**Hand-over after the visit to the regional education authority**

The authority will tender for a teaching quadcopter with a propeller guard, for pupils from 14 up. Pupils build it from a kit, program it and fly it in school halls. Expect 600 kits a year.

**Use**
- Pupils build and repair it with hand tools. Any broken piece must be exchangeable without soldering.
- Dry halls, up to 30 °C. It must hold position without satellite reception.
- It stands in lockers that take 330 × 330 × 200 mm, ready to fly.

**Ratings in the tender**
- 640 g ready to fly, plus 30 g of pupils' payload.
- 11.1 V; hover on 120 W for 10 minutes, with the rotors near 10,500 rpm, on which the course's measuring exercise is built.

**The kit includes these, in the formats the schools already use**
- Battery pack 104 × 33 × 23 mm, 2.2 Ah, 168 g, with its leads and plug.
- Three sensor boards of 40 × 26 mm, each with two M3 holes 19 mm apart. One carries a forward-looking ultrasonic rangefinder.
- A vision camera of 56 × 40 mm with M2.5 threads at 50 × 34 mm.

**Rough handling**
- Flown into a wall at 0.8 m/s, the blades must touch nothing.
- 80 N up or down on a corner of the guard leaves no bend in the frame.
- A flat drop of 0.15 m onto stone bends nothing. After one of 0.9 m the legs may be bent, but the battery must still be held and must not have hit the floor.

**Money**
The ceiling is 480 euros a kit, so we need to build it for about 300. Tooling may cost 5,000 euros in all, because the contract is re-tendered every two years.

**Our means**
We have moulding, turning, milling, printing, routing, laser cutting, bending and electronics assembly in house. Regular suppliers do castings, extrusions, composites, rubber, tube work, coatings and model-aircraft parts.

## Design

## What the ratings and the rough handling mean

At 640 g each rotor lifts 0.64 × 9.81 / 4 = 1.6 N. The pack holds 11.1 × 2.2 = 24.4 Wh. With a fifth kept in reserve, 120 W gives 9.8 minutes, so there is no margin for extra mass.

Three load cases size the structure: 80 N on a guard corner, a landing on four legs, and the battery pulling at its carrier in a fall. The locker limits the propeller.

## A propeller that fits the locker

| Question | Option | Result |
|---|---|---|
| Propeller | 6 inch | In 330 mm, with the same guard, neighbouring discs pass 2 mm apart |
| | **4.9 inch** | 26 mm between discs, 297 mm over the guard |
| | 4 inch | Hover power rises by 4.9 / 4, or 23% |
| Arm | Flat 13 × 1.5 mm strip | 80 × 79 / 4.9 = 1,290 MPa: fails |
| | **Two 1.5 mm plates on edge** | Same metal, 300 MPa |
| Guard | Moulded ducts | A tool of some 15,000 euros: three times the limit |
| | **Two flat rings on posts** | No mould |
| Frame | Carbon sheet | Lighter, but dearer to buy and cut |
| | **Aluminium sheet** | Suits the price, costs mass |

The motors stand 150 mm apart. The deck's posts then clear the blade tips by 5 mm, and the 42 mm board stack fits between the four discs.

## Arms on edge

Each arm is a pair of 7075-T6 plates that run together toward the motor. They are 10 mm high at the root and 6.5 mm at the neck, 79 mm inboard of the guard's corner. There 80 × 79 / (2 × 1.5 × 6.5² / 6) = 300 MPa, against a yield of 503. On edge they also block little of the draught.

Their feet and tabs sit in two centre plates, 10 mm apart. Eight frame screws run right beside the arm plates and pinch them. At the tip, a pad above and a clamp below are drawn together by two of the motor's screws.

## Keeping the blades off the wall

Two clear polycarbonate rings, 7 × 2 mm in section, stand 40 mm apart on eight bought nylon posts. Polycarbonate gives without splintering. The corner posts stand 5 mm from the blade tips. I estimate that this gap closes at 58 N on an upper corner, a bump at 0.9 m/s.

Under each motor a 3 mm aluminium spoke carries the guard's corner. If it bears the 80 N alone, its outer motor-screw hole sees 80 × 62 / (9.6 × 3² / 6) = 344 MPa. The lower ring's tongues are bolted between pads and spokes.

## Legs, and a battery that stays put

Each leg is two 1.5 mm plates with a brace between them, hooked into the lower plate and held by one screw. By estimate a leg springs back from 260 N, a flat drop of 0.2 m.

The pack hangs crosswise. Lengthwise it would cover the downward flow sensor, which holds position indoors. Its carrier is 3 mm glass-epoxy laminate, so no metal edge lies near the pouch. In a 1 m fall I estimate a pull of 650 N. With the straps 9.5 mm inboard of the hangers, the plate sees 325 × 9.5 / (18 × 3² / 6) = 114 MPa. Phenolic laminate bears 130, which leaves too little under a lithium pack; glass-epoxy bears some 340, three times the load, and adds 4 g.

## Motors against propellers

| | Needed | Available |
|---|---|---|
| Torque in hover | 0.02 N m | 0.05 N m lasting |
| Torque at 20,000 rpm | 0.073 N m | 0.083 N m peak |
| Lift at 20,000 rpm | 7.2 N weight | 4 × 6.5 = 26 N |

The propellers sit directly on bought 2205 outrunners, each with two 3 × 8 × 4 mm bearings. A gear would add mass and wear for nothing. Clockwise rotors have left-hand nuts, so drag tightens all four.

## Boards and the sensor deck

The motor board lies lowest. Two thermal pads lead its heat into the top plate: at 7 W and about 3.8 K/W it warms by 27 K, to 57 °C in the warmest hall. The flight controller and link board stand on silicone mounts. With 24 g on 12 N/mm they ring at 110 Hz, below the rotors' 175 Hz in hover.

The three sensor boards sit on a deck above the blades. Deck, uprights and roll hoop are one folded sheet, so the hoop needs no joints. It is 6061-T6, bent to 4.8 mm inside, four times its thickness; the outer fibre stretches 1.2 / 10.8 = 11%. The frame's harder alloy is kept for flat plates.

## How the pieces are made

| Pieces | Material | Process and what it asks |
|---|---|---|
| 34 frame plates to eight drawings | 7075-T6, 1.2 to 3 mm | Laser, tumble, anodise; slots 0.2 mm wider than the sheet |
| Deck with hoop | 6061-T6, 1.2 mm | Laser, two bends across the grain, paint |
| Camera bracket | 5052-H32, 1.5 mm | Laser, one bend, paint |
| Guard rings | Polycarbonate, 2 mm | Routed, as a laser yellows it |
| Battery plate | Glass-epoxy laminate, 3 mm | Routed, as a laser burns the resin |
| Cushions, grip pads | Foam, rubber | Laser, self-adhesive |
| Six circuit boards | FR4 | Etched, soldered |

At 600 a year, cutting from sheet needs no moulds. Motors, propellers, posts, hangers, plugs, camera and battery are bought.

## Leads near blades and edges

Each motor's leads run along its arm to a three-pole plug tied to an arm plate, so a motor is changed without soldering. The supply leads have no fuse. A nylon saddle lifts them over the screw heads, and a rubber strip covers the plate's rear edge. In flight the mated battery plug is strapped under a lug of the battery plate. Split grommets guard the leads that pass the lower plate.

## Building it in class

1. Camera and legs go on the lower plate. The arm plates hook in and stand by themselves.
2. The board stack is built on the top plate, lowered onto the arms' tabs and screwed down. The battery plate and flow sensor follow.
3. Motors go on with pads and spokes, then the lower ring, plugs and radio parts.
4. Deck, guard posts and upper ring follow. Motor directions are checked on the loose battery, through a fused test lead and without propellers.
5. Propellers and battery come last.

## Against the brief

- **Locker:** met, 297 × 297 × 173 mm in 330 × 330 × 200.
- **640 g:** missed. I estimate 739 g with all sensor boards and the aluminium frame. Carbon would save some 60 of the frame plates' 140 g, not the 99 needed, and cost more: the authority must be asked what mass it will take.
- **120 W, 10 minutes:** missed. Power grows as mass to the 1.5, to about 149 W without payload; 24.4 Wh × 0.8 / 149 W = 8 minutes. The pack is fixed, so this joins that question.
- **10,500 rpm:** close by estimate, to be measured in hover. 6.5 × (10,500 / 20,000)² = 1.8 N a rotor, the hover load at 739 g; the payload adds about 2%.
- **11.1 V, 30 g payload, the given pack, sensor boards and camera:** met, with 26 N of lift for 7.5 N, room for 104 × 33 × 23 mm, board holes 19 mm apart and camera holes at 50 × 34 mm. The payload moves the centre of mass back by 30 × 68 / 769 = 2.7 mm, which the rear rotors take up.
- **Holding position; halls at 30 °C:** to be tested.
- **Wall at 0.8 m/s:** to be tested.
- **80 N on a corner:** to be tested; arm and spoke stay under yield by the sums above, but the 1.2 mm top plate, which holds the arms' roots, must be worked out first.
- **Drops of 0.15 and 0.9 m:** to be tested.
- **Hand tools, no soldering:** met, if spare boards, receivers and motors are supplied with their leads and plugs on. The rangefinder is soldered to its sensor board, so the two are changed together.
- **Programming by pupils:** not shown; how their programs reach the flight controller must be worked out.
- **300 euros and tooling:** not costed. Aluminium instead of carbon, sheet cutting without moulds and bought motors and posts serve them. A priced parts list must show both before the tender.

Weak spots, all still open but the compass:
- The hoop takes a set from about 20 N on one ear, and both uprights fold at about 40 N. The authority must say whether a roll-over may bend it; if not, it needs thicker sheet, which adds mass.
- The lower ring begins to yield from about 18 N at its weakest place, and must be made wider or thicker there.
- The guard stops walls, not fingers: it is open above, below and between the rings. Pupils must fly it from outside a net, in safety glasses, and reach for it only once the motors are disarmed; the kit's guide must say so on its first page. Does every hall have a net? If the authority says no, the guard needs a mesh.
- The pack has no fuse and the craft no stop button. The handset disarms the motors, and pulling the plug cuts the supply. A fuse fine enough for first tests would blow in flight and drop the craft, so it belongs in a test lead that must come with the kit, isn't in the model yet, and goes between the plugs: each build or repair is first switched on through it, without propellers. The craft then draws some 5 A by estimate, and the fuse is a 10 A blade, changed by hand. In flight a short still goes unfused: a supply fuse that carries the 80 A peak has to be found before release.
- The flight controller's compass lies too near the battery current to serve in flight, so a second one sits on the left sensor board.

The kit can't be released without a supply fuse, its fused test lead and the guide's flying rules. The model that follows meets neither the mass nor the flight time; both need the authority's answer before the tender.

design.py (build123d, millimetres) builds the pieces and their assembly, and ends with product, the parts list, where each made piece names the folder of its shop programs. Its other words: bodies: what moves as one, the first standing still; joins: how the copies of a body hold; joints: a tree, each at 0 in the pose drawn; cables: drawn only; order: each copy with the way it comes from, and how far; show: about six seconds of the product at work; yearly: how many are made in a year; spec: the ratings, loads, sizes and flows of such a product; drives: what moves each axis; tools: tool points with their payload; balances: it walks, flies, swims or balances. Part 1 of 3:

FILE: design.py
"""Educational quadcopter with a propeller guard. The nose is -y, the craft's left is +x.

Arms, legs and motors are laid out in an arm's own frame: u runs out along the diagonal, v across it.
"""
import math

from build123d import *


# ---- Screws and holes
M3, M3_CLEAR, SMALL_HOLE = 3.0, 3.2, 2.5
CUT_M3, CUT_M25 = 3.4, 2.9  # clearance holes in laser-cut and coated sheet
NUT_FLATS, NUT_HIGH = 5.5, 2.4

PLATE, LOWER_T, TOP_T = 1.5, 2.0, 1.2
SLOT_PLAY, TAB_HIGH, LEAD_IN = 0.2, 1.4, 0.4
SLOT_W = PLATE + SLOT_PLAY
RELIEF_R, RELIEF_OUT = 0.85, 0.55  # round relief at a loaded root
CORNER_R = 1.0
LOWER_Z, ARM_HIGH = 62.0, 10.0
ARM_Z = LOWER_Z + LOWER_T
TOP_Z = ARM_Z + ARM_HIGH
FRAME_Z = TOP_Z + TOP_T
MOTOR_XY, MOTOR_Z = 75.0, TOP_Z + PLATE
MOTOR_U = MOTOR_XY * math.sqrt(2)
ARMS = {"front right": 225, "rear right": 135, "rear left": 45, "front left": 315}
FRAME_SCREW = (37.0, 8.7)  # each runs right beside an arm plate, with its head over it, so that all of its pull pinches the arm's root
SPACER_D = 6.0
SIDE_TAB_X, SIDE_TAB_Y = 64.5, 10.5
TIE_SLOT, TIE_SLOT_AT = (12.0, 2.5), (56.0, 6.5)
TOP_END = 49.5
TOP_HALF = [(0, -TOP_END), (12, -TOP_END), (51, -SIDE_TAB_Y), (SIDE_TAB_X, -SIDE_TAB_Y), (SIDE_TAB_X, SIDE_TAB_Y), (51, SIDE_TAB_Y), (12, TOP_END), (0, TOP_END)]
LOWER_HALF = [(0, -51), (5, -51), (16, -63), (29, -63), (29, -43), (39, -53), (53, -39), (45.5, -31.5), (45.5, -16), (51, -SIDE_TAB_Y), (SIDE_TAB_X, -SIDE_TAB_Y),
              (SIDE_TAB_X, SIDE_TAB_Y), (51, SIDE_TAB_Y), (45.5, 16), (45.5, 31.5), (53, 39), (39, 53), (31.5, 45.5), (0, 45.5)]
TOP_WINDOW, LOWER_WINDOW, LOWER_WINDOW_R = (21.0, 60.0), 60.0, 20.0
SPARE_ROW_U, SPARE_ROW_V, SPARE_NOSE = 39.0, (-14, -7, 8, 15), 45.0
LUG_WINDOW, LUG_HOLES, LUG_HOLE = [(41, -5.5), (50, 0), (41, 5.5)], [(38, 4.5), (62.5, 6.5)], 2.0
LEAD_AT, LEAD_HOLE = (15.0, -51.5), 7.0
LEAD_SLIT, LEAD_SLIT_ANGLE = (10.0, 2.0), 47.5  # a lead slips in from the edge with its plugs on
GROMMET_BORE, GROMMET_D, GROMMET_LIP = 5.0, 8.6, 0.8
# The supply leads have no fuse, so they touch no metal: they are tied on a nylon saddle, which takes the plug's pull and holds them 2.7 mm over the frame screws' heads
SADDLE, SADDLE_Y, SADDLE_WELL, SADDLE_FLOOR, SADDLE_ROOF = (13.0, 8.0, 5.8), 43.0, 6.0, 1.2, 1.2
SUPPLY_WIRE, SUPPLY_PITCH = 3.2, 6.8
EDGE_STRIP, EDGE_STRIP_WALL = (22.0, 2.4), 0.8  # long and deep; rubber round the top plate's rear edge

# ---- Arm plates: two stand upright in each arm and run together toward the motor; s runs along a plate.
ARM_V, ARM_TAPER = 27.0, 8.0
ARM_ROOT, ARM_KNEE, ARM_NECK, ARM_END = 26.5, 43.0, 98.0, 117.0
ARM_TIP_HIGH = 6.5
ROOT_TAB, ROOT_TAB_AT = 4.5, 38.5  # in the top plate
ROOT_FOOT, ROOT_FEET_AT, TOE = 2.5, (27.75, 37.75), (1.2, 1.5)  # in the lower plate; the inner foot's toe slides under it, so an arm plate stands by itself
TIP_TAB, TIP_TAB_AT = 3.0, 112.0
ARM_SLOTS = [(48.0, 5.5, 17.0, 3.0), (64.5, 6.3, 11.0, 2.0)]  # s, height, length, width

# ---- Motor pads
PAD_R, PAD_NOSE_R, PAD_BOLT = 15.0, 3.8, 17.5
PAD_RELIEF = 9.0  # room for the shaft's clip
CLAMP_T, CLAMP_U, CLAMP_NOTCH = 2.0, (-4.5, 9.0), 7.0  # the bar under the arm plates, from the motor's axis
CLAMP_Z = TOP_Z - ARM_TIP_HIGH - CLAMP_T
PAD_VENT, PAD_VENT_AT = 5.0, (6.5, 6.0)
# M3 on the 16 x 19 motor pattern: two short screws hold the pad and the guard's spoke to the motor; two long ones, right beside the arm plates, pinch these between pad and clamp
SHORT_SCREWS, LONG_SCREWS = [(8.0, 0), (-8.0, 0)], [(0, 9.5), (0, -9.5)]

# ---- Legs: each springs back from 260 N on its foot, a flat drop of 0.2 m onto stone; a fall from 1 m bends them by 4 mm, and the battery stays clear
LEG_GAP, FOOT_U, FOOT_R, FOOT_D = 25.0, 89.0, 3.5, 6.0
LEG_V = (LEG_GAP + PLATE) / 2
LEG_INNER_TOP, LEG_OUTER_TOP, LEG_SHOULDER = (56.0, 54.0), (64.5, 59.5), 51.0
HOOK_U, HOOK_NECK, HOOK_NOSE, HOOK_LOW, HOOK_HIGH, HOOK_PLAY = 35.0, 6.0, 3.0, 56.0, 6.5, 0.15
LEG_HOLE = (64.5, 47.5)
LEG_WINDOW = [(64.3, 44), (69.2, 44), (84.6, 12), (82.8, 11)]
BRACE_U, BRACE_LOW, BRACE_TOP_W = 60.0, 50.5, 19.0
TENON, TENON_Z, TENON_PLAY = 4.0, 55.0, 0.15
LEG_NUT_Z, LEG_SCREW_END, NUT_RELIEF_R = 56.0, 53.0, 0.55

# ---- Guard: the posts stand 5 mm from the blades' tips; it takes 58 N on the upper ring's corner, a bump at 0.9 m/s, to close that gap
GUARD_R, RING_W, RING_T, SPOKE_W = 70.0, 7.0, 2.0, 7.0
SPOKE_T = 3.0
SPOKE_BOSS, SPOKE_BOSS_U, SPOKE_BLEND = 13.0, (0.0, 6.0, 18.0, 25.0), 10.0  # wider past the screw holes; from the motor's axis
GUARD_HALF = MOTOR_XY + GUARD_R
CORNER_U = MOTOR_U + GUARD_R
BOLT_U = MOTOR_U + PAD_BOLT
POST_FLATS, POST_L, POST_THREAD, POST_CHAMFER = 5.0, 40.0, 10.0, 0.3
POST_D = POST_FLATS / math.cos(math.radians(30))  # across the corners
LOWER_RING_Z, UPPER_RING_Z = TOP_Z - RING_T, TOP_Z + POST_L
SPOKE_Z = LOWER_RING_Z - SPOKE_T

HANGER_L, CARRIER_T = 14.0, 3.0
CARRIER_Z = LOWER_Z - HANGER_L - CARRIER_T
CARRIER, CARRIER_WINDOW = (84.0, 28.0), (26.0, 10.0)
STRAP_W, STRAP_T, STRAP_X, STRAP_SLOT = 12.0, 1.0, 27.5, (15.0, 3.0)
SEAT_AT, SEAT_TURN, SEAT_LUG = (32.0, 34.0), -30.0, (18.0, 19.0)  # the mated XT60 pair is strapped under this lug
SEAT_STRAP_W, SEAT_SLOT = 10.0, (12.5, 2.0)
CUSHION, CUSHION_HOLE, GRIP_PAD = (21.0, CARRIER[1], 2.0), 7.0, 1.0  # under each end of the plate
CUSHION_X = (CARRIER[0] - CUSHION[0]) / 2
BATTERY, BATTERY_R, BATTERY_SEAM = (104.0, 33.0, 23.0), 3.0, (3.5, 0.4)  # the shrink sleeve reaches this far over each end cap, and stands this high
BATTERY_Z = CARRIER_Z - CUSHION[2] - GRIP_PAD - BATTERY[2]

# ---- Deck with its hoop, and the camera bracket
DECK_ALLOY = "aluminium 6061-T6"  # the deck is folded; the frame's harder alloy is for flat plates only
DECK_T, SHEET = 1.2, 1.5
RISER, DECK_POST = 6.0, (24.0, 27.0)
DECK_Z = FRAME_Z + RISER + POST_L
DECK_BEND_R, HOOP_FRONT, HOOP_HIGH, HOOP_IN, HOOP_OUT = 4 * DECK_T, -48.5, 52.0, 43.5, 54.0
DECK_BEND_Y = HOOP_FRONT + DECK_BEND_R + DECK_T
DECK_HALF = [(0, -40), (HOOP_IN, -40), (HOOP_IN, DECK_BEND_Y), (HOOP_OUT, DECK_BEND_Y), (HOOP_OUT, -27), (45, 1), (45, 25), (28.5, 36), (28.5, 49), (21, 49), (21, 86), (0, 86)]
HOOP_HALF = [(0, -30.5), (HOOP_IN, -30.5), (HOOP_IN, DECK_BEND_Y), (HOOP_OUT, DECK_BEND_Y), (HOOP_OUT, -21), (39, -6), (31, -6), (27, -10), (26.5, -22.5), (0, -22.5)]
HOOP_HOLE_X, HOOP_HOLE_Z, HOOP_TOP_HOLE = 48.0, (11.5, 40.5), (31.0, -11.5)  # the lower holes lie clear of the bend and of its die's opening
HOOP_INNER_R, KEY_HOLE = 8.0, 3.0  # a straight key reaches the deck's front screws through two holes in the cross bar
SIDE_WINDOW = [(29.5, -3.5), (40, -2), (47, -25.5), (36.5, -25.5)]
FRONT_WINDOW = [(-20.5, -25.5), (20.5, -25.5), (20.5, 1.5), (7, 1.5), (7, 14), (-7, 14), (-7, 1.5), (-13.5, 1.5), (-13.5, 9.5), (-20.5, 9.5)]  # its side bay lies over the link board's header
MODULE_WINDOW, MODULE_WINDOW_X = (13.0, 18.0), 31.0  # under the side modules
MIDDLE_WINDOW, MIDDLE_WINDOW_Y = (29.0, 9.0), 40.5
TAIL_WINDOW, TAIL_WINDOW_Y = (29.0, 23.5), 68.3
TAIL_EAR, TAIL_EAR_R = (10.0, 67.0), 4.0
DECK_HOLES = [(18, 82.5), (18, 53), (24.5, 45.5), (11, 6), (11, 20), (11, 28)]
BRACKET_W, BRACKET_FRONT, BRACKET_LOW, BRACKET_BACK, BRACKET_BEND_R = 58.0, -74.0, 19.0, -54.0, 1.5
BRACKET_TOP = ARM_Z + SHEET
BRACKET_BEND_Y, BRACKET_BEND_Z = BRACKET_FRONT + BRACKET_BEND_R + SHEET, ARM_Z - BRACKET_BEND_R
BRACKET_SCREW, BRACKET_SPARE_Y = (25.0, -58.0), -66.0
FLANGE_HALF = [(0, BRACKET_BEND_Y), (BRACKET_W / 2, BRACKET_BEND_Y), (BRACKET_W / 2, -58.5), (25.5, BRACKET_BACK), (20, BRACKET_BACK), (13, -63), (0, -63)]
CAMERA_Z, CAMERA_HOLES, CAMERA_WINDOW, CAMERA_HOLE = 40.0, (50.0, 34.0), (43.0, 28.0), 2.7
CAMERA_BOARD, CAMERA_SPACERS, LENS_D, LENS_OUT = (56.0, 40.0), (3.5, 4.0), 14.0, 14.0
LENS_HOLDER, LENS_EARS, LENS_GLASS, CAMERA_NOSE = (16.0, 6.0), (19.0, 4.4, 4.5), 6.0, 3.8
CAMERA_CHIP, CAMERA_CHIPS_AT = (4.5, 4.5, 2.0), [(16.5, 1.5), (18, -8.5)]

# ---- Boards
BOARD_T, STACK_BOARD, STACK_PITCH, BOARD_R = 1.6, 42.0, 30.5, 2.5  # the usual 30.5 mm stack pattern
STACK_GAPS = (4.0, 12.0)  # under the motor board, under the link board
# Only silicone joins the two upper boards to the frame: 24 g on 12 N/mm ring at 110 Hz, under the rotors' 175 to 333 Hz
DAMPER, DAMPER_D, DAMPER_END, DAMPER_STUDS = 8.0, 6.5, 0.8, (10.0, 6.0)
GAP_PAD, GAP_PAD_X, SWITCH_HIGH = (6.0, 23.0), 14.5, 0.9  # lead the heat from the motor board's low switches into the top plate
MOTOR_BOARD_Z = FRAME_Z + STACK_GAPS[0]
CONTROLLER_Z = MOTOR_BOARD_Z + BOARD_T + DAMPER
LINK_BOARD_Z = CONTROLLER_Z + BOARD_T + STACK_GAPS[1]
PHASE_PAD_X, PHASE_PAD_Y = 19.0, (1.95, 5.85, 9.75)
SUPPLY_PAD, SUPPLY_HOLE = (7.2, 17.8), 3.2
BULK_D, BULK_L, BULK_PITCH, BULK_Y = 8.0, 12.0, 3.5, 19.0  # the input capacitor lies behind the motor board
HARNESS_Y, HARNESS_X = -17.8, (0.0, 5.5)  # on the motor board, on the flight controller
PORT_OUT, PORT_SIDE, PORT_REAR = 17.8, 7.0, -6.0  # four-pole ports: from the board's middle, and along its edge
ANGLED_AT, ANGLED_BACK = (17.0, -5.9), 1.9  # the flight controller's two bus sockets, Molex SPOX 5268
MODULE, MODULE_HOLE, MODULE_SOCKET, MODULE_SPACER = (40.0, 26.0), (1.0, 9.5), (13.8, 10.0), 5.0
MODULE_AT, ADAPTER_Y = (42.0, 11.0), -34.5
MODULE_Z = DECK_Z + DECK_T + MODULE_SPACER
BUS_SOCKET, BUS_PLUG_HIGH = (9.9, 4.9, 6.0), 9.5  # Molex SPOX 5267 and 5264, three poles at 2.5 mm
SH_DEEP, SH_HIGH, SH_OUT = 4.3, 2.9, 2.0  # JST SH, 1 mm pitch
PLUG_GRIP = 0.03  # a plug is this much wider than its socket
SONAR_BOARD, SONAR_X, SONAR_LIFT, CAN_D, CAN_L, CAN_PITCH = (45.0, 20.0), -14.0, 2.5, 16.0, 12.0, 26.0
FLOW_BOARD, FLOW_T, FLOW_Y, FLOW_SOCKET_Y = (26.0, 24.0), 2.0, 34.0, -8.0

# ---- Radio: both antennas are tied to arm plates, 22 mm or more under the blades; s runs along a plate
RECEIVER, RECEIVER_AT, RECEIVER_Z, RECEIVER_TIES_AT = (26.0, 11.0, 4.0), 72.0, 66.5, (61.0, 82.5)
TUBE_D, TUBE_BORE, TUBE_FROM, TUBE_L, TUBE_CAP = 2.5, 1.5, 59.0, 77.0, (3.3, 8.0)  # the receiver's antenna lies in a clear tube with a black cap
TUBE_Y, TUBE_Z = -(PLATE + RECEIVER[2]) / 2, RECEIVER_Z - (RECEIVER[1] + TUBE_D) / 2
ANTENNA_AT, ANTENNA_Z, ANTENNA_ANGLE, ANTENNA_BEND_R = 70.0, 67.6, 32.0, 4.0  # the link board's dipole leans away from its plate
ANTENNA_ROOT, ANTENNA_SLEEVE, ANTENNA_TIP = (2.4, 8.0), (3.8, 3.0, 17.0), (2.0, 25.0)  # diameter, and reach from the knee
ANTENNA_TIE_AT, COAX_TIE_AT, COAX_D = 66.5, 52.0, 1.1

# ---- Motor, size 2205; z from the foot of its base
BELL_D, BASE_D, BASE_HIGH, BASE_FLOOR, BASE_THREAD = 27.9, 26.6, 5.2, 2.2, 4.6
BOSS_D, BOSS_HIGH, SHAFT_D, BEARING = 10.0, 13.5, 3.0, (3.0, 8.0, 4.0)  # 693ZZ
BEARING_Z = (1.5, BOSS_HIGH - BEARING[2])
STATOR_D, STATOR_Z, STATOR_HIGH, TEETH, POLES, AIR_GAP, MAGNET_T = 22.0, 7.3, 5.0, 12, 14, 0.2, 1.6
FLUX_BORE = STATOR_D + 2 * (AIR_GAP + MAGNET_T)
FLUX_Z, FLUX_HIGH, BELL_HIGH, PROP_SHAFT_D, PROP_SHAFT_L = 6.5, 6.5, 18.0, 5.0, 15.0
LEAD_SLEEVE, LEAD_SLEEVE_AT = (4.8, 1.7, 4.0, 0.4), (12.4, 2.25)  # inside wide and high, length, wall; from the axis and over the foot
LEAD_EXIT, PROP_NUT_HIGH, PROP_NUT_HEX = 160.0, 6.5, 4.8

# ---- Propeller 4.9 x 4.5 inch, three blades; z from the hub's seat
HUB_D, HUB_HIGH, HUB_BORE, DRAFT = 13.0, 7.0, 5.1, 0.6  # bore for the M5 motor shaft
HUB_POCKET_D, HUB_POCKET_R, HUB_POCKET_DEEP = 1.5, 4.5, 4.0
BLADES, TRAILING_EDGE = 3, 0.3
AEROFOIL = [(0.03, 0.45), (0.12, 0.82), (0.3, 1.0), (0.55, 0.83), (0.8, 0.44), (1.0, 0.0)]  # share of the chord from the nose, share of the thickness
# radius, leading edge across and high, trailing edge across and high, thickness, camber
BLADE = [(3.5, 3.6, 4.2, -3.6, 2.8, 2.3, 0.1), (8, 5.4, 5.2, -4.8, 1.4, 2.2, 0.2), (13, 7.0, 6.1, -6.8, -0.4, 2.0, 0.5), (20, 7.8, 6.6, -8.0, -1.4, 1.8, 0.7),
         (28, 7.8, 6.6, -8.1, -1.0, 1.6, 0.8), (36, 7.3, 6.5, -7.5, -0.1, 1.4, 0.7), (44, 6.2, 6.3, -6.5, 1.1, 1.2, 0.6), (50, 5.1, 6.0, -6.1, 2.1, 1.0, 0.4),
         (55, 3.4, 5.8, -5.8, 2.8, 0.9, 0.3), (59, 0.9, 5.4, -5.6, 3.5, 0.7, 0.1), (61.7, -2.4, 4.7, -5.4, 4.0, 0.4, 0.0)]
SPIN = {"front right": -1, "rear right": 1, "rear left": -1, "front left": 1}  # 1 is anticlockwise from above
BLADE_ANGLE = {"front right": 3, "rear right": 118, "rear left": 57, "front left": -17}

# ---- Plugs and ties
MR30, MR30_COVER, MR30_AT, MR30_Z = (13.0, 5.2, 11.6), 5.0, 72.0, 71.5  # the mated pair: long, thick, high
XT60 = (16.0, 8.2, 15.6)  # plus lies at the square edge, minus at the bevelled one
XH_PLUG = (7.5, 4.1, 12.3)  # JST XH, four poles at 2.5 mm
TIE_W, TIE_T, TIE_ROOM, TIE_HEAD = 2.5, 0.8, 3.0, (4.2, 4.2, 3.6)

ON_FLOOR = (Align.CENTER, Align.CENTER, Align.MIN)
HANGING = (Align.CENTER, Align.CENTER, Align.MAX)


# ================================================================ sketch helpers
def both_sides(half):
    """A closed outline from its half at x >= 0, which starts and ends on the centre line."""
    return half[1:-1] + [(-x, y) for x, y in reversed(half[1:-1])]


def mirrored(x, y):
    return [(x, y), (-x, y)]


def corners(x, y):
    return [(x, y), (-x, y), (-x, -y), (x, -y)]


def rounded(points, radius, sharp=lambda v: False):
    """A polygon with rounded corners."""
    area = sum(a[0] * b[1] - b[0] * a[1] for a, b in zip(points, points[1:] + points[:1]))
    with BuildSketch() as shape:
        Polygon(*(points if area > 0 else points[::-1]), align=None)
        fillet([v for v in shape.vertices() if not sharp(v)], radius)
    return shape.sketch


def reliefs(roots):
    """Centres of dog-bone reliefs; each root is a corner and the diagonal that points into the air."""
    return [(x + dx * RELIEF_OUT, y + dy * RELIEF_OUT) for x, y, dx, dy in roots]


def arm_line(side):
    """In an arm's frame: the middle plane of one of its two plates."""
    return Pos(0, side * ARM_V) * Rot(0, 0, -side * ARM_TAPER)


def each_arm(*places):
    return [Rot(0, 0, angle) * place for angle in ARMS.values() for place in places]


def along_arms(s):
    return each_arm(*[arm_line(side) * Pos(s, 0) for side in (1, -1)])


TIP_SLOTS = [Pos(-MOTOR_U, 0) * arm_line(side) * Pos(TIP_TAB_AT, 0) for side in (1, -1)]
MOTOR_SCREWS = SHORT_SCREWS + LONG_SCREWS
SEAT = Pos(*SEAT_AT) * Rot(0, 0, SEAT_TURN)
CARRIER_AT, FLOW_AT = corners(*FRAME_SCREW), mirrored(FRAME_SCREW[1], FRAME_SCREW[0])
HANGER_AT = CARRIER_AT + FLOW_AT
FRAME_NUT_AT = mirrored(FRAME_SCREW[1], -FRAME_SCREW[0])
LEAD_HOLES = [Pos(side * LEAD_AT[0], LEAD_AT[1]) * Rot(0, 0, 270 - side * LEAD_SLIT_ANGLE) for side in (1, -1)]
STACK_AT = corners(STACK_PITCH / 2, STACK_PITCH / 2)
CORNER_POSTS = each_arm(Pos(CORNER_U, 0))
SIDE_POSTS = [Rot(0, 0, angle) * Pos(GUARD_HALF, 0) for angle in (0, 90, 180, 270)]
# Light module on the right, temperature module on the left, rangefinder adapter in front; each one's +x points inboard
MODULES = [Pos(-MODULE_AT[0], MODULE_AT[1]), Pos(*MODULE_AT) * Rot(0, 0, 180), Pos(0, ADAPTER_Y) * Rot(0, 0, 90)]
MODULE_SCREWS = [module * Pos(MODULE_HOLE[0], side * MODULE_HOLE[1]) for module in MODULES for side in (1, -1)]


# ================================================================ frame plates
def tab_sketch(length, high):
    """Stands on the x axis, with a lead-in at both corners."""
    with BuildSketch() as tab:
        Rectangle(length, high, align=(Align.CENTER, Align.MIN))
        chamfer(tab.vertices().group_by(Axis.Y)[-1], LEAD_IN)
    return tab.sketch


def make_lower_plate():
    hook_slot = HOOK_NECK + HOOK_NOSE + 2 * SLOT_PLAY
    with BuildPart() as plate:
        with BuildSketch():
            add(rounded(both_sides(LOWER_HALF), 2))
            RectangleRounded(LOWER_WINDOW, LOWER_WINDOW, LOWER_WINDOW_R, mode=Mode.SUBTRACT)
            with Locations(*[place for at in ROOT_FEET_AT for place in along_arms(at + TOE[0] / 2)]):
                Rectangle(ROOT_FOOT + TOE[0] + SLOT_PLAY, SLOT_W, mode=Mode.SUBTRACT)
            with Locations(*each_arm(*[Pos(HOOK_U + (hook_slot - SLOT_PLAY) / 2, side * LEG_V) for side in (1, -1)])):
                Rectangle(hook_slot, SLOT_W, mode=Mode.SUBTRACT)
            with Locations(*corners(*TIE_SLOT_AT)):
                SlotOverall(*TIE_SLOT, mode=Mode.SUBTRACT)
            with Locations(*each_arm(Pos(0, 0))):
                add(rounded(LUG_WINDOW, CORNER_R), mode=Mode.SUBTRACT)
            with Locations(*each_arm(*[Pos(u, side * v) for u, v in LUG_HOLES for side in (1, -1)])):
                Circle(LUG_HOLE / 2, mode=Mode.SUBTRACT)
            with Locations(*LEAD_HOLES):
                Circle(LEAD_HOLE / 2, mode=Mode.SUBTRACT)
                Rectangle(*LEAD_SLIT, align=(Align.MIN, Align.CENTER), mode=Mode.SUBTRACT)
            with Locations(*HANGER_AT, *FRAME_NUT_AT, *mirrored(*BRACKET_SCREW), *each_arm(Pos(BRACE_U, 0))):
                Circle(CUT_M3 / 2, mode=Mode.SUBTRACT)
        extrude(amount=LOWER_T)
    return plate.part


def make_top_plate():
    """It is also the motor board's heat sink."""
    with BuildPart() as plate:
        with BuildSketch():
            add(rounded(both_sides(TOP_HALF), 2))
            RectangleRounded(*TOP_WINDOW, 5, mode=Mode.SUBTRACT)
            with Locations(*along_arms(ROOT_TAB_AT)):
                Rectangle(ROOT_TAB + SLOT_PLAY, SLOT_W, mode=Mode.SUBTRACT)
            with Locations(*corners(*TIE_SLOT_AT)):
                SlotOverall(*TIE_SLOT, mode=Mode.SUBTRACT)
            with Locations(*HANGER_AT, *FRAME_NUT_AT, *STACK_AT, *corners(*DECK_POST), (0, SADDLE_Y)):
                Circle(CUT_M3 / 2, mode=Mode.SUBTRACT)
            with Locations(*each_arm(*[Pos(SPARE_ROW_U, v) for v in SPARE_ROW_V]), (0, -SPARE_NOSE)):
                Circle(SMALL_HOLE / 2, mode=Mode.SUBTRACT)
        extrude(amount=TOP_T)
    return plate.part


def make_arm_plate():
    """Lies flat: x is s, y the height over the lower plate."""
    low, toe_top = ARM_HIGH - ARM_TIP_HIGH, -LOWER_T - HOOK_PLAY
    heel, tip, sole = ARM_ROOT + ROOT_FOOT, ARM_ROOT - TOE[0], toe_top - TOE[1]
    with BuildPart() as arm:
        with BuildSketch():
            Polygon((ARM_ROOT, 0), (ARM_KNEE, 0), (ARM_NECK, low), (ARM_END, low), (ARM_END, ARM_HIGH), (ARM_ROOT, ARM_HIGH), align=None)
            Polygon((ARM_ROOT, 0), (ARM_ROOT, toe_top), (tip + LEAD_IN, toe_top), (tip, toe_top - LEAD_IN), (tip, sole), (heel - LEAD_IN, sole), (heel, sole + LEAD_IN), (heel, 0), align=None)
            for length, at, foot, turn in ((ROOT_FOOT, ROOT_FEET_AT[1], 0, 180), (ROOT_TAB, ROOT_TAB_AT, ARM_HIGH, 0), (TIP_TAB, TIP_TAB_AT, low, 180), (TIP_TAB, TIP_TAB_AT, ARM_HIGH, 0)):
                with Locations(Pos(at, foot) * Rot(0, 0, turn)):
                    add(tab_sketch(length, TAB_HIGH))
            for at, high, length, width in ARM_SLOTS:
                with Locations((at, high)):
                    SlotOverall(length, width, mode=Mode.SUBTRACT)
        extrude(amount=PLATE)
    return arm.part


def make_motor_pad():
    """Lies on the arm plates under the motor; the ring's tongue is bolted between its nose and the guard's spoke."""
    lean = math.acos((PAD_R - PAD_NOSE_R) / PAD_BOLT)
    on_disc, on_nose = (PAD_R * math.cos(lean), PAD_R * math.sin(lean)), (PAD_BOLT + PAD_NOSE_R * math.cos(lean), PAD_NOSE_R * math.sin(lean))
    with BuildPart() as pad:
        with BuildSketch():
            with BuildLine():
                ThreePointArc(on_disc, (-PAD_R, 0), (on_disc[0], -on_disc[1]))
                Line((on_disc[0], -on_disc[1]), (on_nose[0], -on_nose[1]))
                ThreePointArc((on_nose[0], -on_nose[1]), (PAD_BOLT + PAD_NOSE_R, 0), on_nose)
                Line(on_nose, on_disc)
            make_face()
            Circle(PAD_RELIEF / 2, mode=Mode.SUBTRACT)
            with Locations(*TIP_SLOTS):
                Rectangle(TIP_TAB + SLOT_PLAY, SLOT_W, mode=Mode.SUBTRACT)
            with Locations(*MOTOR_SCREWS, (PAD_BOLT, 0)):
                Circle(CUT_M3 / 2, mode=Mode.SUBTRACT)
            with Locations(*corners(*PAD_VENT_AT)):
                Circle(PAD_VENT / 2, mode=Mode.SUBTRACT)
        extrude(amount=PLATE)
    return pad.part


def make_arm_clamp():
    """A bar across both arm plates, on their lower tabs. Its notch clears the head of a short motor screw."""
    with BuildPart() as clamp:
        with BuildSketch() as flat:
            Circle(PAD_R)
            with Locations((CLAMP_U[0], 0)):
                Rectangle(CLAMP_U[1] - CLAMP_U[0], 4 * PAD_R, align=(Align.MIN, Align.CENTER), mode=Mode.INTERSECT)
            with Locations(Pos(SHORT_SCREWS[0]) * Pos(PAD_R / 2, 0)):
                SlotCenterToCenter(PAD_R, CLAMP_NOTCH, mode=Mode.SUBTRACT)
            fillet([v for v in flat.vertices() if v.X < CLAMP_U[0] + 0.1 or v.X > CLAMP_U[1] - 0.1], CORNER_R)
            with Locations(*TIP_SLOTS):
                Rectangle(TIP_TAB + SLOT_PLAY, SLOT_W, mode=Mode.SUBTRACT)
            with Locations(*LONG_SCREWS):
                Circle(CUT_M3 / 2, mode=Mode.SUBTRACT)
        extrude(amount=CLAMP_T)
    return clamp.part


def make_guard_spoke():
    """Lies flat: x runs out from the motor's axis."""
    tail, side = SHORT_SCREWS[1][0], SPOKE_W / 2
    flank = list(zip(SPOKE_BOSS_U, (side, SPOKE_BOSS / 2, SPOKE_BOSS / 2, side)))
    with BuildPart() as spoke:
        with BuildSketch() as flat:
            with Locations(((tail + GUARD_R) / 2, 0)):
                SlotCenterToCenter(GUARD_R - tail, SPOKE_W)
            Polygon(*[(u, -v) for u, v in flank], *flank[::-1], align=None)
            fillet([v for v in flat.vertices() if tail + 1 < v.X < GUARD_R - 1], SPOKE_BLEND)
            with Locations(*SHORT_SCREWS, (PAD_BOLT, 0)):
                Circle(CUT_M3 / 2, mode=Mode.SUBTRACT)
            with Locations((GUARD_R, 0)):
                Circle(M3_CLEAR / 2, mode=Mode.SUBTRACT)
        extrude(amount=SPOKE_T)
    return spoke.part


def make_leg():
    """Lies flat: x is u, y the height over the floor. Its hook lies on the lower plate, and its shoulder and the brace bear under it."""
    lean = math.atan2(FOOT_U - LEG_HOLE[0], LEG_HOLE[1] - FOOT_R)
    across = (FOOT_R * math.cos(lean), FOOT_R * math.sin(lean))
    nose, heel, seat, crown = HOOK_U - HOOK_NOSE, HOOK_U + HOOK_NECK, ARM_Z + HOOK_PLAY, LOWER_Z + HOOK_HIGH
    with BuildPart() as leg:
        with BuildSketch() as flat:
            Polygon((FOOT_U - across[0], FOOT_R - across[1]), (FOOT_U + across[0], FOOT_R + across[1]), LEG_OUTER_TOP, (LEG_SHOULDER, LOWER_Z), (heel, LOWER_Z), (heel, crown), (nose, crown),
                    (nose, seat + LEAD_IN), (nose + LEAD_IN, seat), (HOOK_U, seat), (HOOK_U, HOOK_LOW), LEG_INNER_TOP, align=None)
            fillet(flat.vertices().sort_by_distance(LEG_INNER_TOP)[0], 6)
            fillet([*flat.vertices().group_by(Axis.Y)[-1], flat.vertices().sort_by_distance((HOOK_U, HOOK_LOW))[0]], 2)
            with Locations((FOOT_U, FOOT_R)):
                Circle(FOOT_R)
            with Locations(*reliefs([(heel, LOWER_Z, 1, 1), (HOOK_U, seat, -1, -1)])):
                Circle(RELIEF_R, mode=Mode.SUBTRACT)
            add(rounded(LEG_WINDOW, RELIEF_R), mode=Mode.SUBTRACT)
            with Locations((BRACE_U, TENON_Z)):
                Rectangle(SLOT_W, TENON + TENON_PLAY, mode=Mode.SUBTRACT)
            with Locations((FOOT_U, FOOT_R), LEG_HOLE):
                Circle(M3_CLEAR / 2, mode=Mode.SUBTRACT)
        extrude(amount=PLATE)
    return leg.part


def make_leg_brace():
    """Lies flat: x is v, y the height over the floor. Its T-slot holds the nut of the leg's screw."""
    side, pocket = LEG_GAP / 2, (NUT_FLATS + TENON_PLAY, NUT_HIGH + 0.6)
    pocket_z = LEG_NUT_Z + NUT_HIGH - pocket[1] / 2
    with BuildPart() as brace:
        with BuildSketch():
            add(rounded(both_sides([(0, BRACE_LOW), (side, BRACE_LOW), (side, LEG_OUTER_TOP[1]), (BRACE_TOP_W / 2, LOWER_Z), (0, LOWER_Z)]), CORNER_R))
            with Locations(*[Pos(way * side, TENON_Z) * Rot(0, 0, -90 * way) for way in (1, -1)]):
                add(tab_sketch(TENON, PLATE + LEAD_IN))
            with Locations((0, LOWER_Z)):
                RectangleRounded(M3_CLEAR, 2 * (LOWER_Z - LEG_SCREW_END), CORNER_R, mode=Mode.SUBTRACT)
            with Locations((0, pocket_z)):
                RectangleRounded(*pocket, NUT_RELIEF_R, mode=Mode.SUBTRACT)
            with Locations((0, LEG_NUT_Z + NUT_HIGH - NUT_RELIEF_R)):
                SlotCenterToCenter(pocket[0] - NUT_RELIEF_R, 2 * NUT_RELIEF_R, mode=Mode.SUBTRACT)
        extrude(amount=PLATE)
    return brace.part


def make_battery_plate():
    """Of laminate, so that no metal edge lies near the pouch or the plug."""
    end, side = CARRIER[0] / 2, CARRIER[1] / 2
    lug = [(SEAT * Pos(x, y)).position for x, y in corners(SEAT_LUG[0] / 2, SEAT_LUG[1] / 2)]
    root = lug[2] + (lug[2] - lug[1]) * (lug[2].Y - side) / (lug[1].Y - lug[2].Y)
    with BuildPart() as plate:
        with BuildSketch():
            add(rounded([(-end, side), (-end, -side), (end, -side), (end, side), *[(at.X, at.Y) for at in (lug[0], lug[1], root)]], 3))
            SlotOverall(*CARRIER_WINDOW, mode=Mode.SUBTRACT)
            with Locations((STRAP_X, side + STRAP_SLOT[1] / 2)):
                SlotOverall(*STRAP_SLOT, mode=Mode.SUBTRACT)
            with Locations(*[SEAT * Pos(0, way * (XT60[1] + SEAT_SLOT[1]) / 2) for way in (1, -1)]):
                SlotOverall(*SEAT_SLOT, mode=Mode.SUBTRACT)
            with Locations(*CARRIER_AT):
                Circle(CUT_M3 / 2, mode=Mode.SUBTRACT)
        extrude(amount=CARRIER_T)
    return plate.part


def make_battery_cushion():
    with BuildPart() as cushion:
        with BuildSketch():
            RectangleRounded(*CUSHION[:2], 3)
            with Locations((FRAME_SCREW[0] - CUSHION_X, 0)), GridLocations(0, 2 * FRAME_SCREW[1], 1, 2):
                Circle(CUSHION_HOLE / 2, mode=Mode.SUBTRACT)
        extrude(amount=CUSHION[2])
    return cushion.part


def make_grip_pad():
    """Keeps the battery from sliding, and the screw heads off its pouch."""
    with BuildPart() as pad:
        with BuildSketch():
            RectangleRounded(*CUSHION[:2], 3)
        extrude(amount=GRIP_PAD)
    return pad.part


# ================================================================ guard
def ring_sketch():
    with BuildSketch() as ring:
        RectangleRounded(2 * GUARD_HALF + RING_W, 2 * GUARD_HALF + RING_W, GUARD_R + RING_W / 2)
        RectangleRounded(2 * GUARD_HALF - RING_W, 2 * GUARD_HALF - RING_W, GUARD_R - RING_W / 2, mode=Mode.SUBTRACT)
    return ring.sketch


def make_upper_ring():
    with BuildPart() as ring:
        with BuildSketch():
            add(ring_sketch())
            with Locations(*CORNER_POSTS, *SIDE_POSTS):
                Circle(M3_CLEAR / 2, mode=Mode.SUBTRACT)
        extrude(amount=RING_T)
    return ring.part


def make_lower_ring():
    """Four clear tongues run in to the motor pads, over the black spokes."""
    with BuildPart() as ring:
        with BuildSketch() as flat:
            add(ring_sketch())
            with Locations(*each_arm(Pos((BOLT_U + CORNER_U - 1) / 2, 0))):
                SlotCenterToCenter(CORNER_U - 1 - BOLT_U, SPOKE_W)
            fillet([v for v in flat.vertices() if any((Vector(v) - post.position).length < RING_W for post in CORNER_POSTS)], 2)
            with Locations(*CORNER_POSTS, *SIDE_POSTS, *each_arm(Pos(BOLT_U, 0))):
                Circle(M3_CLEAR / 2, mode=Mode.SUBTRACT)
        extrude(amount=RING_T)
    return ring.part


# ================================================================ bent sheet
def deck_sketch():
    with BuildSketch() as deck:
        add(rounded(both_sides(DECK_HALF), 2, sharp=lambda v: v.Y < DECK_BEND_Y + 0.1))
        add(rounded(FRONT_WINDOW, 1.5), mode=Mode.SUBTRACT)
        with Locations(*mirrored(MODULE_WINDOW_X, MODULE_AT[1])):
            RectangleRounded(*MODULE_WINDOW, 2, mode=Mode.SUBTRACT)
        for side in (1, -1):
            add(rounded([(side * x, y) for x, y in SIDE_WINDOW], CORNER_R), mode=Mode.SUBTRACT)
        with Locations((0, MIDDLE_WINDOW_Y)):
            RectangleRounded(*MIDDLE_WINDOW, CORNER_R, mode=Mode.SUBTRACT)
        add(tail_window_sketch(), mode=Mode.SUBTRACT)
        with Locations(*corners(*DECK_POST), *MODULE_SCREWS):
            Circle(CUT_M3 / 2, mode=Mode.SUBTRACT)
        with Locations(*[at for hole in (*DECK_HOLES, TAIL_EAR) for at in mirrored(*hole)]):
            Circle(SMALL_HOLE / 2, mode=Mode.SUBTRACT)
    return deck.sketch


def tail_window_sketch():
    with BuildSketch() as window:
        with Locations((0, TAIL_WINDOW_Y)):
            RectangleRounded(*TAIL_WINDOW, CORNER_R)
        with Locations(*mirrored(TAIL_EAR[0] + TAIL_EAR_R, TAIL_EAR[1])):
            SlotCenterToCenter(2 * TAIL_EAR_R, 2 * TAIL_EAR_R, mode=Mode.SUBTRACT)
        fillet([v for v in window.vertices() if abs(v.X) > TAIL_WINDOW[0] / 2 - 0.1 and abs(v.Y - TAIL_EAR[1]) < TAIL_EAR_R + 0.1], 3.5)
    return window.sketch


def hoop_sketch():
    with BuildSketch() as hoop:
        add(rounded(both_sides(HOOP_HALF), 4, sharp=lambda v: v.Y < HOOP_HALF[0][1] + 0.1))
        fillet([v for v in hoop.vertices() if abs(v.Y - HOOP_HALF[0][1]) < 0.1], HOOP_INNER_R)
        with Locations(*mirrored(DECK_POST[0], -DECK_POST[1])):
            Circle(KEY_HOLE / 2, mode=Mode.SUBTRACT)
        with Locations(*mirrored(*HOOP_TOP_HOLE)):
            Circle(SMALL_HOLE / 2, mode=Mode.SUBTRACT)
    return hoop.sketch


def make_deck():
    """One sheet, folded twice: the deck for the modules, two uprights, and the hoop that guards them."""
    outer = DECK_BEND_R + DECK_T
    with BuildPart() as deck:
        with BuildSketch(Plane.YZ.offset(HOOP_IN), Plane.YZ.offset(-HOOP_OUT)):
            with Locations((HOOP_FRONT, 0)):
                RectangleRounded(4 * outer, HOOP_HIGH, outer, align=Align.MIN)
            with Locations((HOOP_FRONT + DECK_T, DECK_T)):
                RectangleRounded(4 * outer, HOOP_HIGH - 2 * DECK_T, DECK_BEND_R, align=Align.MIN, mode=Mode.SUBTRACT)
            with Locations((HOOP_FRONT, 0)):
                Rectangle(outer, HOOP_HIGH, align=Align.MIN, mode=Mode.INTERSECT)
        extrude(amount=HOOP_OUT - HOOP_IN)
        with BuildSketch(Plane.XZ):
            with Locations(*[at for z in HOOP_HOLE_Z for at in mirrored(HOOP_HOLE_X, z)]):
                Circle(SMALL_HOLE / 2)
        extrude(amount=-HOOP_FRONT, mode=Mode.SUBTRACT)
        extrude(deck_sketch(), amount=DECK_T)
        with BuildSketch(Plane.XY.offset(HOOP_HIGH - DECK_T)):
            add(hoop_sketch())
        extrude(amount=DECK_T)
    return deck.part


def flange_sketch():
    with BuildSketch() as flange:
        add(rounded(both_sides(FLANGE_HALF), CORNER_R, sharp=lambda v: v.Y < BRACKET_BEND_Y + 0.1))
        with Locations(*mirrored(*BRACKET_SCREW)):
            Circle(CUT_M3 / 2, mode=Mode.SUBTRACT)
        with Locations(*mirrored(BRACKET_SCREW[0], BRACKET_SPARE_Y)):
            Circle(SMALL_HOLE / 2, mode=Mode.SUBTRACT)
    return flange.sketch


def face_sketch():
    """The bracket's face: x across, y the height over the floor."""
    with BuildSketch() as face:
        add(rounded(both_sides([(0, BRACKET_LOW), (BRACKET_W / 2, BRACKET_LOW), (BRACKET_W / 2, BRACKET_BEND_Z), (0, BRACKET_BEND_Z)]), 2, sharp=lambda v: v.Y > CAMERA_Z))
        with Locations((0, CAMERA_Z)):
            RectangleRounded(*CAMERA_WINDOW, CORNER_R, mode=Mode.SUBTRACT)
            with GridLocations(*CAMERA_HOLES, 2, 2):
                Circle(CUT_M25 / 2, mode=Mode.SUBTRACT)
    return face.sketch


def make_camera_bracket():
    outer = BRACKET_BEND_R + SHEET
    with BuildPart() as bracket:
        with BuildSketch(Plane.YZ):
            with Locations((BRACKET_BEND_Y, BRACKET_BEND_Z)):
                Circle(outer)
                Circle(BRACKET_BEND_R, mode=Mode.SUBTRACT)
                Rectangle(outer, outer, align=(Align.MAX, Align.MIN), mode=Mode.INTERSECT)
        extrude(amount=BRACKET_W / 2, both=True)
        with BuildSketch(Plane.XY.offset(ARM_Z)):
            add(flange_sketch())
        extrude(amount=SHEET)
        with BuildSketch(Plane.XZ.offset(-BRACKET_FRONT - SHEET)):
            add(face_sketch())
        extrude(amount=SHEET)
    return bracket.part


# ================================================================ the bought propellers
def blade_body(spin):
    """A cambered, twisted aerofoil along +x, round at the nose; spin 1 lifts when it turns anticlockwise, seen from above."""
    with BuildPart() as blade:
        for radius, lead_y, lead_z, trail_y, trail_z, thick, camber in BLADE:
            lead, trail = Vector(spin * lead_y, lead_z), Vector(spin * trail_y, trail_z)
            back, face = ([lead + (trail - lead) * at + Vector(0, 4 * camber * at * (1 - at) + side * (thick * share + TRAILING_EDGE * at ** 3) / 2) for at, share in AEROFOIL] for side in (1, -1))
            steps = [math.sqrt(at) for at, _ in AEROFOIL]
            with BuildSketch(Plane.YZ.offset(radius)):
                with BuildLine():
                    add(Edge.make_spline([*back[::-1], lead, *face], parameters=[*[-step for step in steps[::-1]], 0, *steps]))
                    Line(face[-1], back[-1])
                make_face()
        loft()
    return blade.part


def propeller(spin):
    """Three blades on a cored hub."""
    rim, bore, pocket, slope = HUB_D / 2, HUB_BORE / 2, HUB_POCKET_D / 2, math.tan(math.radians(DRAFT))
    end = rim - slope * HUB_HIGH / 2
    with BuildPart() as prop:
        with BuildSketch(Plane.XZ):
            Polygon((0, 0), (end, 0), (rim, HUB_HIGH / 2), (end, HUB_HIGH), (0, HUB_HIGH), align=None)
        revolve(axis=Axis.Z)
        with PolarLocations(0, BLADES):
            add(blade_body(spin))
        Cone(bore + slope * HUB_HIGH, bore, HUB_HIGH, align=ON_FLOOR, mode=Mode.SUBTRACT)
        with PolarLocations(HUB_POCKET_R, 2 * BLADES, start_angle=30):
            Cone(pocket, pocket - slope * HUB_POCKET_DEEP, HUB_POCKET_DEEP, align=ON_FLOOR, mode=Mode.SUBTRACT)
    return prop.part


def make_propeller_ccw():
    return propeller(1)


def make_propeller_cw():
    return propeller(-1)


# ================================================================ circuit boards, bare
def stack_board():
    with BuildPart() as board:
        with BuildSketch():
            RectangleRounded(STACK_BOARD, STACK_BOARD, BOARD_R)
            with Locations(*STACK_AT):
                Circle(M3_CLEAR / 2, mode=Mode.SUBTRACT)
        extrude(amount=BOARD_T)
    return board.part


def module_board():
    with BuildPart() as board:
        with BuildSketch():
            RectangleRounded(*MODULE, BOARD_R)
            with Locations(MODULE_HOLE, (MODULE_HOLE[0], -MODULE_HOLE[1])):
                Circle(M3_CLEAR / 2, mode=Mode.SUBTRACT)
        extrude(amount=BOARD_T)
    return board.part


def make_motor_board():
    with BuildPart() as board:
        add(stack_board())
        with Locations(*mirrored(*SUPPLY_PAD)):
            Hole(SUPPLY_HOLE / 2)
    return board.part


def make_flight_controller():
    return stack_board()


def make_link_board():
    return stack_board()


def make_light_module():
    return module_board()


def make_temperature_module():
    return module_board()


def make_rangefinder_adapter():
    return module_board()


# ================================================================ the bought motor, part by part; its leads leave inboard, beside the screw at -x
def sleeve(bore, outside, length, z=0.0):
    with BuildPart() as tube:
        with BuildSketch(Plane.XY.offset(z)):
            Circle(outside / 2)
            Circle(bore / 2, mode=Mode.SUBTRACT)
        extrude(amount=length)
    return tube.part


def make_motor_base():
    with BuildPart() as base:
        Cylinder(BASE_D / 2, BASE_HIGH, align=ON_FLOOR)
        chamfer(base.edges().sort_by(Axis.Z)[0], 0.6)
        with Locations((0, 0, BASE_FLOOR)):
            Cylinder(BASE_D / 2 - 1.2, BASE_HIGH, align=ON_FLOOR, mode=Mode.SUBTRACT)
        with Locations((0, 0, BASE_FLOOR + 0.2)), PolarLocations(BASE_D / 2, 6):
            Box(5, 8.5, 1.7, align=ON_FLOOR, mode=Mode.SUBTRACT)  # cooling slots
        with Locations(Rot(0, 0, LEAD_EXIT) * Pos(BASE_D / 2, 0, 1)):
            Box(8, 7.5, BASE_HIGH, align=ON_FLOOR, mode=Mode.SUBTRACT)  # the leads' way out
        with BuildSketch():
            with PolarLocations(8.8, 3, start_angle=-135, angular_range=270):
                SlotOverall(6, 3.6, rotation=90)
        extrude(amount=BASE_FLOOR, mode=Mode.SUBTRACT)
        Cylinder(BOSS_D / 2, BOSS_HIGH, align=ON_FLOOR)
        Cylinder(BOSS_D / 2 + 0.5, STATOR_Z, align=ON_FLOOR)
        with Locations(*MOTOR_SCREWS):
            Cylinder(2.4, BASE_THREAD, align=ON_FLOOR)
            Cylinder(M3 / 2, BASE_THREAD, align=ON_FLOOR, mode=Mode.SUBTRACT)
        Cylinder(BEARING[1] / 2 - 0.6, BOSS_HIGH, align=ON_FLOOR, mode=Mode.SUBTRACT)
        with Locations((0, 0, 0), (0, 0, BEARING_Z[0]), (0, 0, BEARING_Z[1])):
            Cylinder(BEARING[1] / 2, BEARING[2], align=ON_FLOOR, mode=Mode.SUBTRACT)
    return base.part

def make_lead_sleeve():
    """Heat-shrink tube round the three leads, where they leave the base along +x."""
    wide, high, length, wall = LEAD_SLEEVE
    with BuildPart() as tube:
        with BuildSketch(Plane.YZ.offset(LEAD_SLEEVE_AT[0])):
            with Locations((0, LEAD_SLEEVE_AT[1])):
                SlotOverall(wide + 2 * wall, high + 2 * wall)
                SlotOverall(wide, high, mode=Mode.SUBTRACT)
        extrude(amount=length)
    return tube.part


def make_motor_stator():
    with BuildPart() as stator:
        with BuildSketch(Plane.XY.offset(STATOR_Z)):
            Circle(STATOR_D / 2)
            Circle(STATOR_D / 2 - 0.8, mode=Mode.SUBTRACT)
            with PolarLocations(STATOR_D / 2, TEETH, start_angle=180 / TEETH):
                Rectangle(3, 1.4, mode=Mode.SUBTRACT)
            with PolarLocations(8, TEETH):
                Rectangle(5, 1.6)
            Circle(6.2)
            Circle(BOSS_D / 2, mode=Mode.SUBTRACT)
        extrude(amount=STATOR_HIGH)
    return stator.part


def make_motor_winding():
    """Twelve coils, and the crossovers that link them under the stator."""
    middle, overhang = STATOR_Z + STATOR_HIGH / 2, 1.3
    with BuildPart() as coil:
        with BuildSketch(Plane.YZ.offset(6.8)):
            with Locations((0, middle)):
                RectangleRounded(3.4, STATOR_HIGH + 2 * overhang, 1.5)
                Rectangle(1.6, STATOR_HIGH, mode=Mode.SUBTRACT)
        extrude(amount=3.1)
    with BuildPart() as winding:
        with PolarLocations(0, TEETH):
            add(coil.part)
        add(sleeve(14.4, 17, 0.9, STATOR_Z - overhang - 0.5))
    return winding.part


def make_motor_magnets():
    """Fourteen arc magnets on their spacing ring."""
    bore = STATOR_D + 2 * AIR_GAP
    with BuildPart() as magnets:
        add(sleeve(bore, FLUX_BORE, FLUX_HIGH, FLUX_Z))
        with Locations((0, 0, FLUX_Z + 0.5)), PolarLocations(bore / 2, POLES):
            Box(4 * MAGNET_T, 1, FLUX_HIGH, align=ON_FLOOR, mode=Mode.SUBTRACT)
    return magnets.part


def make_motor_flux_ring():
    return sleeve(FLUX_BORE, BELL_D, FLUX_HIGH, FLUX_Z)


def make_motor_retainer():
    return sleeve(STATOR_D + 1, BELL_D + 0.3, 1.0, FLUX_Z - 1.0)


def make_motor_bell():
    rim, foot = BELL_D / 2, FLUX_Z + FLUX_HIGH
    with BuildPart() as bell:
        with BuildSketch(Plane.XZ):
            Polygon((SHAFT_D / 2, BOSS_HIGH), (2.1, BOSS_HIGH), (2.1, BOSS_HIGH + 0.6), (4.5, BOSS_HIGH + 1), (5.5, BELL_HIGH - 2.4), (rim - 3, BELL_HIGH - 2.6), (rim - 2.2, foot),
                    (rim, foot), (rim, BELL_HIGH - 2.6), (rim - 2, BELL_HIGH - 1), (6, BELL_HIGH - 0.6), (5.5, BELL_HIGH), (SHAFT_D / 2, BELL_HIGH), align=None)
        revolve(axis=Axis.Z)
        with BuildSketch(Plane.XY.offset(foot + 0.8)):
            with PolarLocations(0, 6):
                add(rounded([(6.2, -1.8), (16, -6.8), (16, 6.8), (6.2, 1.8)], 1.4))
        extrude(amount=BELL_HIGH, mode=Mode.SUBTRACT)
    return bell.part


def make_motor_shaft():
    with BuildPart() as shaft:
        with Locations((0, 0, BELL_HIGH)):
            Cylinder(PROP_SHAFT_D / 2, PROP_SHAFT_L, align=ON_FLOOR)
            chamfer(shaft.edges().sort_by(Axis.Z)[-1], 0.5)
            Cylinder(SHAFT_D / 2, BELL_HIGH - 0.2, align=HANGING)
        add(sleeve(2.3, SHAFT_D + 1, 0.65, BEARING_Z[0] - 0.65), mode=Mode.SUBTRACT)  # groove for the clip
    return shaft.part


def make_motor_clip():
    with BuildPart() as clip:
        add(sleeve(2.3, 5.6, 0.6, BEARING_Z[0] - 0.6))
        Box(4, 1.9, 4, align=(Align.MIN, Align.CENTER, Align.CENTER), mode=Mode.SUBTRACT)
    return clip.part


def make_bearing_outer():
    return sleeve(BEARING[0] + 1.5, BEARING[1], BEARING[2])


def make_bearing_inner():
    return sleeve(BEARING[0], BEARING[0] + 1.4, BEARING[2])


def make_prop_nut():
    with BuildPart() as nut:
        Cone(5.7, 4.6, 1.6, align=ON_FLOOR)
        with BuildSketch():
            RegularPolygon(4, 6, major_radius=False)
        extrude(amount=PROP_NUT_HEX)
        Cylinder(3.8, PROP_NUT_HIGH, align=ON_FLOOR)
        fillet(nut.edges().sort_by(Axis.Z)[-1], 0.8)
        Cylinder(PROP_SHAFT_D / 2, PROP_NUT_HIGH, align=ON_FLOOR, mode=Mode.SUBTRACT)
    return nut.part


# ================================================================ other bought parts
def screw(kind, d, length):
    """ISO 4762 cap, ISO 7380 button, or a pan or low head with a cross recess."""
    across, high = {("cap", 3): (5.5, 3.0), ("button", 3): (5.7, 1.65), ("button", 2.5): (4.7, 1.4), ("pan", 3): (5.6, 2.4), ("low", 3): (5.5, 1.3)}[kind, d]
    with BuildPart() as bolt:
        if kind == "button":
            with BuildSketch(Plane.XZ):
                with BuildLine():
                    Polyline((1.2, high), (0, high), (0, 0), (across / 2, 0), (across / 2, 0.25))
                    RadiusArc((across / 2, 0.25), (1.2, high), -3.2)
                make_face()
            revolve(axis=Axis.Z)
        else:
            Cylinder(across / 2, high, align=ON_FLOOR)
            fillet(bolt.edges().sort_by(Axis.Z)[-1], 0.3 if kind == "cap" else high / 2)
        Cylinder(d / 2, length, align=HANGING)
        chamfer(bolt.edges().sort_by(Axis.Z)[0], 0.35)
        with BuildSketch(Plane.XY.offset(high)):
            if kind in ("pan", "low"):
                Rectangle(d, 0.7)
                Rectangle(0.7, d)
            else:
                RegularPolygon(1.25 if kind == "cap" else (d - 1) / 2, 6, major_radius=False)
        extrude(amount=-0.55 * high, mode=Mode.SUBTRACT)
    return bolt.part


def nut(locking=False):
    """ISO 4032 M3, or ISO 10511 with its nylon insert."""
    with BuildPart() as body:
        with BuildSketch():
            RegularPolygon(NUT_FLATS / 2, 6, major_radius=False)
        extrude(amount=NUT_HIGH)
        if locking:
            Cylinder(2.6, 4, align=ON_FLOOR)
            fillet(body.edges().sort_by(Axis.Z)[-1], 0.5)
        Cylinder(M3 / 2, 4, align=ON_FLOOR, mode=Mode.SUBTRACT)
    return body.part


def spacer(length, outside=SPACER_D):
    return sleeve(M3_CLEAR, outside, length)


def standoff(length, thread=None, across=None):
    """Hexagonal, or round if its diameter is given, with M3 threads: blind in both ends, or right through."""
    with BuildPart() as post:
        Cylinder(across / 2 if across else POST_D / 2 + POST_CHAMFER, length, align=ON_FLOOR)
        chamfer(post.edges().filter_by(GeomType.CIRCLE), 2 * POST_CHAMFER)
        if not across:
            with BuildSketch():
                RegularPolygon(POST_D / 2, 6)
            extrude(amount=length, mode=Mode.INTERSECT)
        with Locations((0, 0, 0), (0, 0, length - (thread or length))):
            Cylinder(M3 / 2, thread or length, align=ON_FLOOR, mode=Mode.SUBTRACT)
    return post.part


def make_damper():
    """The silicone between a damper's two studs, waisted."""
    high = DAMPER - 2 * DAMPER_END
    with BuildPart() as damper:
        with BuildSketch(Plane.XZ):
            with BuildLine():
                Polyline((DAMPER_D / 2, high), (0, high), (0, 0), (DAMPER_D / 2, 0))
                SagittaArc((DAMPER_D / 2, 0), (DAMPER_D / 2, high), 0.3)
            make_face()
        revolve(axis=Axis.Z)
    return damper.part


def damper_stud(length):
    with BuildPart() as stud:
        Cylinder(DAMPER_D / 2, DAMPER_END, align=ON_FLOOR)
        Cylinder(M3 / 2, length, align=HANGING)
        chamfer(stud.edges().sort_by(Axis.Z)[0], 0.35)
    return stud.part


def make_gap_pad():
    with BuildPart() as pad:
        Box(*GAP_PAD, STACK_GAPS[0] - SWITCH_HIGH, align=ON_FLOOR)
    return pad.part


def make_battery():
    with BuildPart() as pack:
        Box(*BATTERY, align=ON_FLOOR)
        fillet(pack.edges(), BATTERY_R)
        with BuildSketch(*[Plane.YZ.offset(side * BATTERY[0] / 2) for side in (1, -1)]):
            with Locations((0, BATTERY[2] / 2)):
                RectangleRounded(BATTERY[1] - 2 * BATTERY_SEAM[0], BATTERY[2] - 2 * BATTERY_SEAM[0], BATTERY_R)
        extrude(amount=BATTERY_SEAM[1], both=True, mode=Mode.SUBTRACT)
    return pack.part


def strap(wide, across, high):
    """A closed band round the x axis; it holds what stands on z = 0."""
    with BuildPart() as band:
        with BuildSketch(Plane.YZ):
            with Locations((0, high / 2)):
                RectangleRounded(across + 2 * STRAP_T, high + 2 * STRAP_T, 1.5)
                Rectangle(across, high, mode=Mode.SUBTRACT)
        extrude(amount=wide / 2, both=True)
    return band.part


def make_battery_strap():
    """Round the x axis: under the pack, which stands on z = 0, and over the plate."""
    pack, plate, top = BATTERY[1] / 2, CARRIER[1] / 2, CARRIER_Z + CARRIER_T - BATTERY_Z
    loop = both_sides([(0, 0), (pack, 0), (pack, BATTERY[2] - BATTERY_R / 2), (plate, top), (0, top)])
    with BuildPart() as band:
        with BuildSketch(Plane.YZ):
            inside = rounded(loop, BATTERY_R, sharp=lambda v: v.Y > 1)
            add(offset(inside, amount=STRAP_T, mode=Mode.PRIVATE))
            add(inside, mode=Mode.SUBTRACT)
        extrude(amount=STRAP_W / 2, both=True)
        with Locations((0, pack, BATTERY[2] / 2)):
            Box(STRAP_W + 4, 2.5, 8, align=(Align.CENTER, Align.MIN, Align.CENTER))  # buckle
    return band.part


def keyed_shell(length, thick, high, start=0.0):
    """A plug's shell along x: square on one edge, bevelled on the other."""
    with BuildPart() as shell:
        with Locations((start, 0, 0)):
            Box(length, thick, high, align=(Align.MIN, Align.CENTER, Align.CENTER))
        chamfer(shell.edges().filter_by(Axis.X).group_by(Axis.Z)[-1], thick / 4)
    return shell.part


def make_motor_plug():
    """The mated MR30 pair, with grip ribs on either side of the tie."""
    with BuildPart() as plug:
        add(keyed_shell(*MR30, start=-MR30[0] / 2))
        with Locations(*[(x, y, 0) for x in (-4.5, 4.5) for y in (-MR30[1] / 2, MR30[1] / 2)]):
            Box(0.8, 0.6, MR30[2], mode=Mode.SUBTRACT)  # grip ribs
    return plug.part


def make_motor_plug_cover():
    with BuildPart() as cover:
        add(keyed_shell(MR30_COVER, *MR30[1:], start=MR30[0] / 2))
        with Locations((MR30[0] / 2 + 1, 0, 0)):
            Box(MR30_COVER, 3, 8.4, align=(Align.MIN, Align.CENTER, Align.CENTER), mode=Mode.SUBTRACT)
    return cover.part


def xt60(male):
    """The leads enter at x = 0; the poles lie 7.2 apart in z."""
    with BuildPart() as plug:
        if male:
            add(keyed_shell(*XT60))
            add(keyed_shell(8, XT60[1] - 1.6, XT60[2] - 1.6, start=XT60[0] - 8), mode=Mode.SUBTRACT)
        else:
            add(keyed_shell(8, *XT60[1:]))
            add(keyed_shell(7.8, XT60[1] - 1.8, XT60[2] - 1.8, start=8))
        with Locations(*[(x, side * XT60[1] / 2, -0.5) for x in (2, 4, 6) for side in (1, -1)]):
            Box(1, 0.8, 9, mode=Mode.SUBTRACT)  # grip ribs
        with BuildSketch(Plane.YZ.offset(8)):
            with Locations((0, 3.6), (0, -3.6)):
                Circle(1.75)
        extrude(amount=7 if male else 8, mode=Mode.ADD if male else Mode.SUBTRACT)
    return plug.part


def make_balance_plug():
    """The leads enter at x = 0."""
    with BuildPart() as plug:
        Box(*XH_PLUG, align=(Align.MIN, Align.CENTER, Align.CENTER))
        with Locations(*[(XH_PLUG[0], -XH_PLUG[1] / 2, z) for z in (-3.75, 3.75)]):
            Box(5, 1.4, 1, align=(Align.MAX, Align.CENTER, Align.CENTER))  # keys
    return plug.part
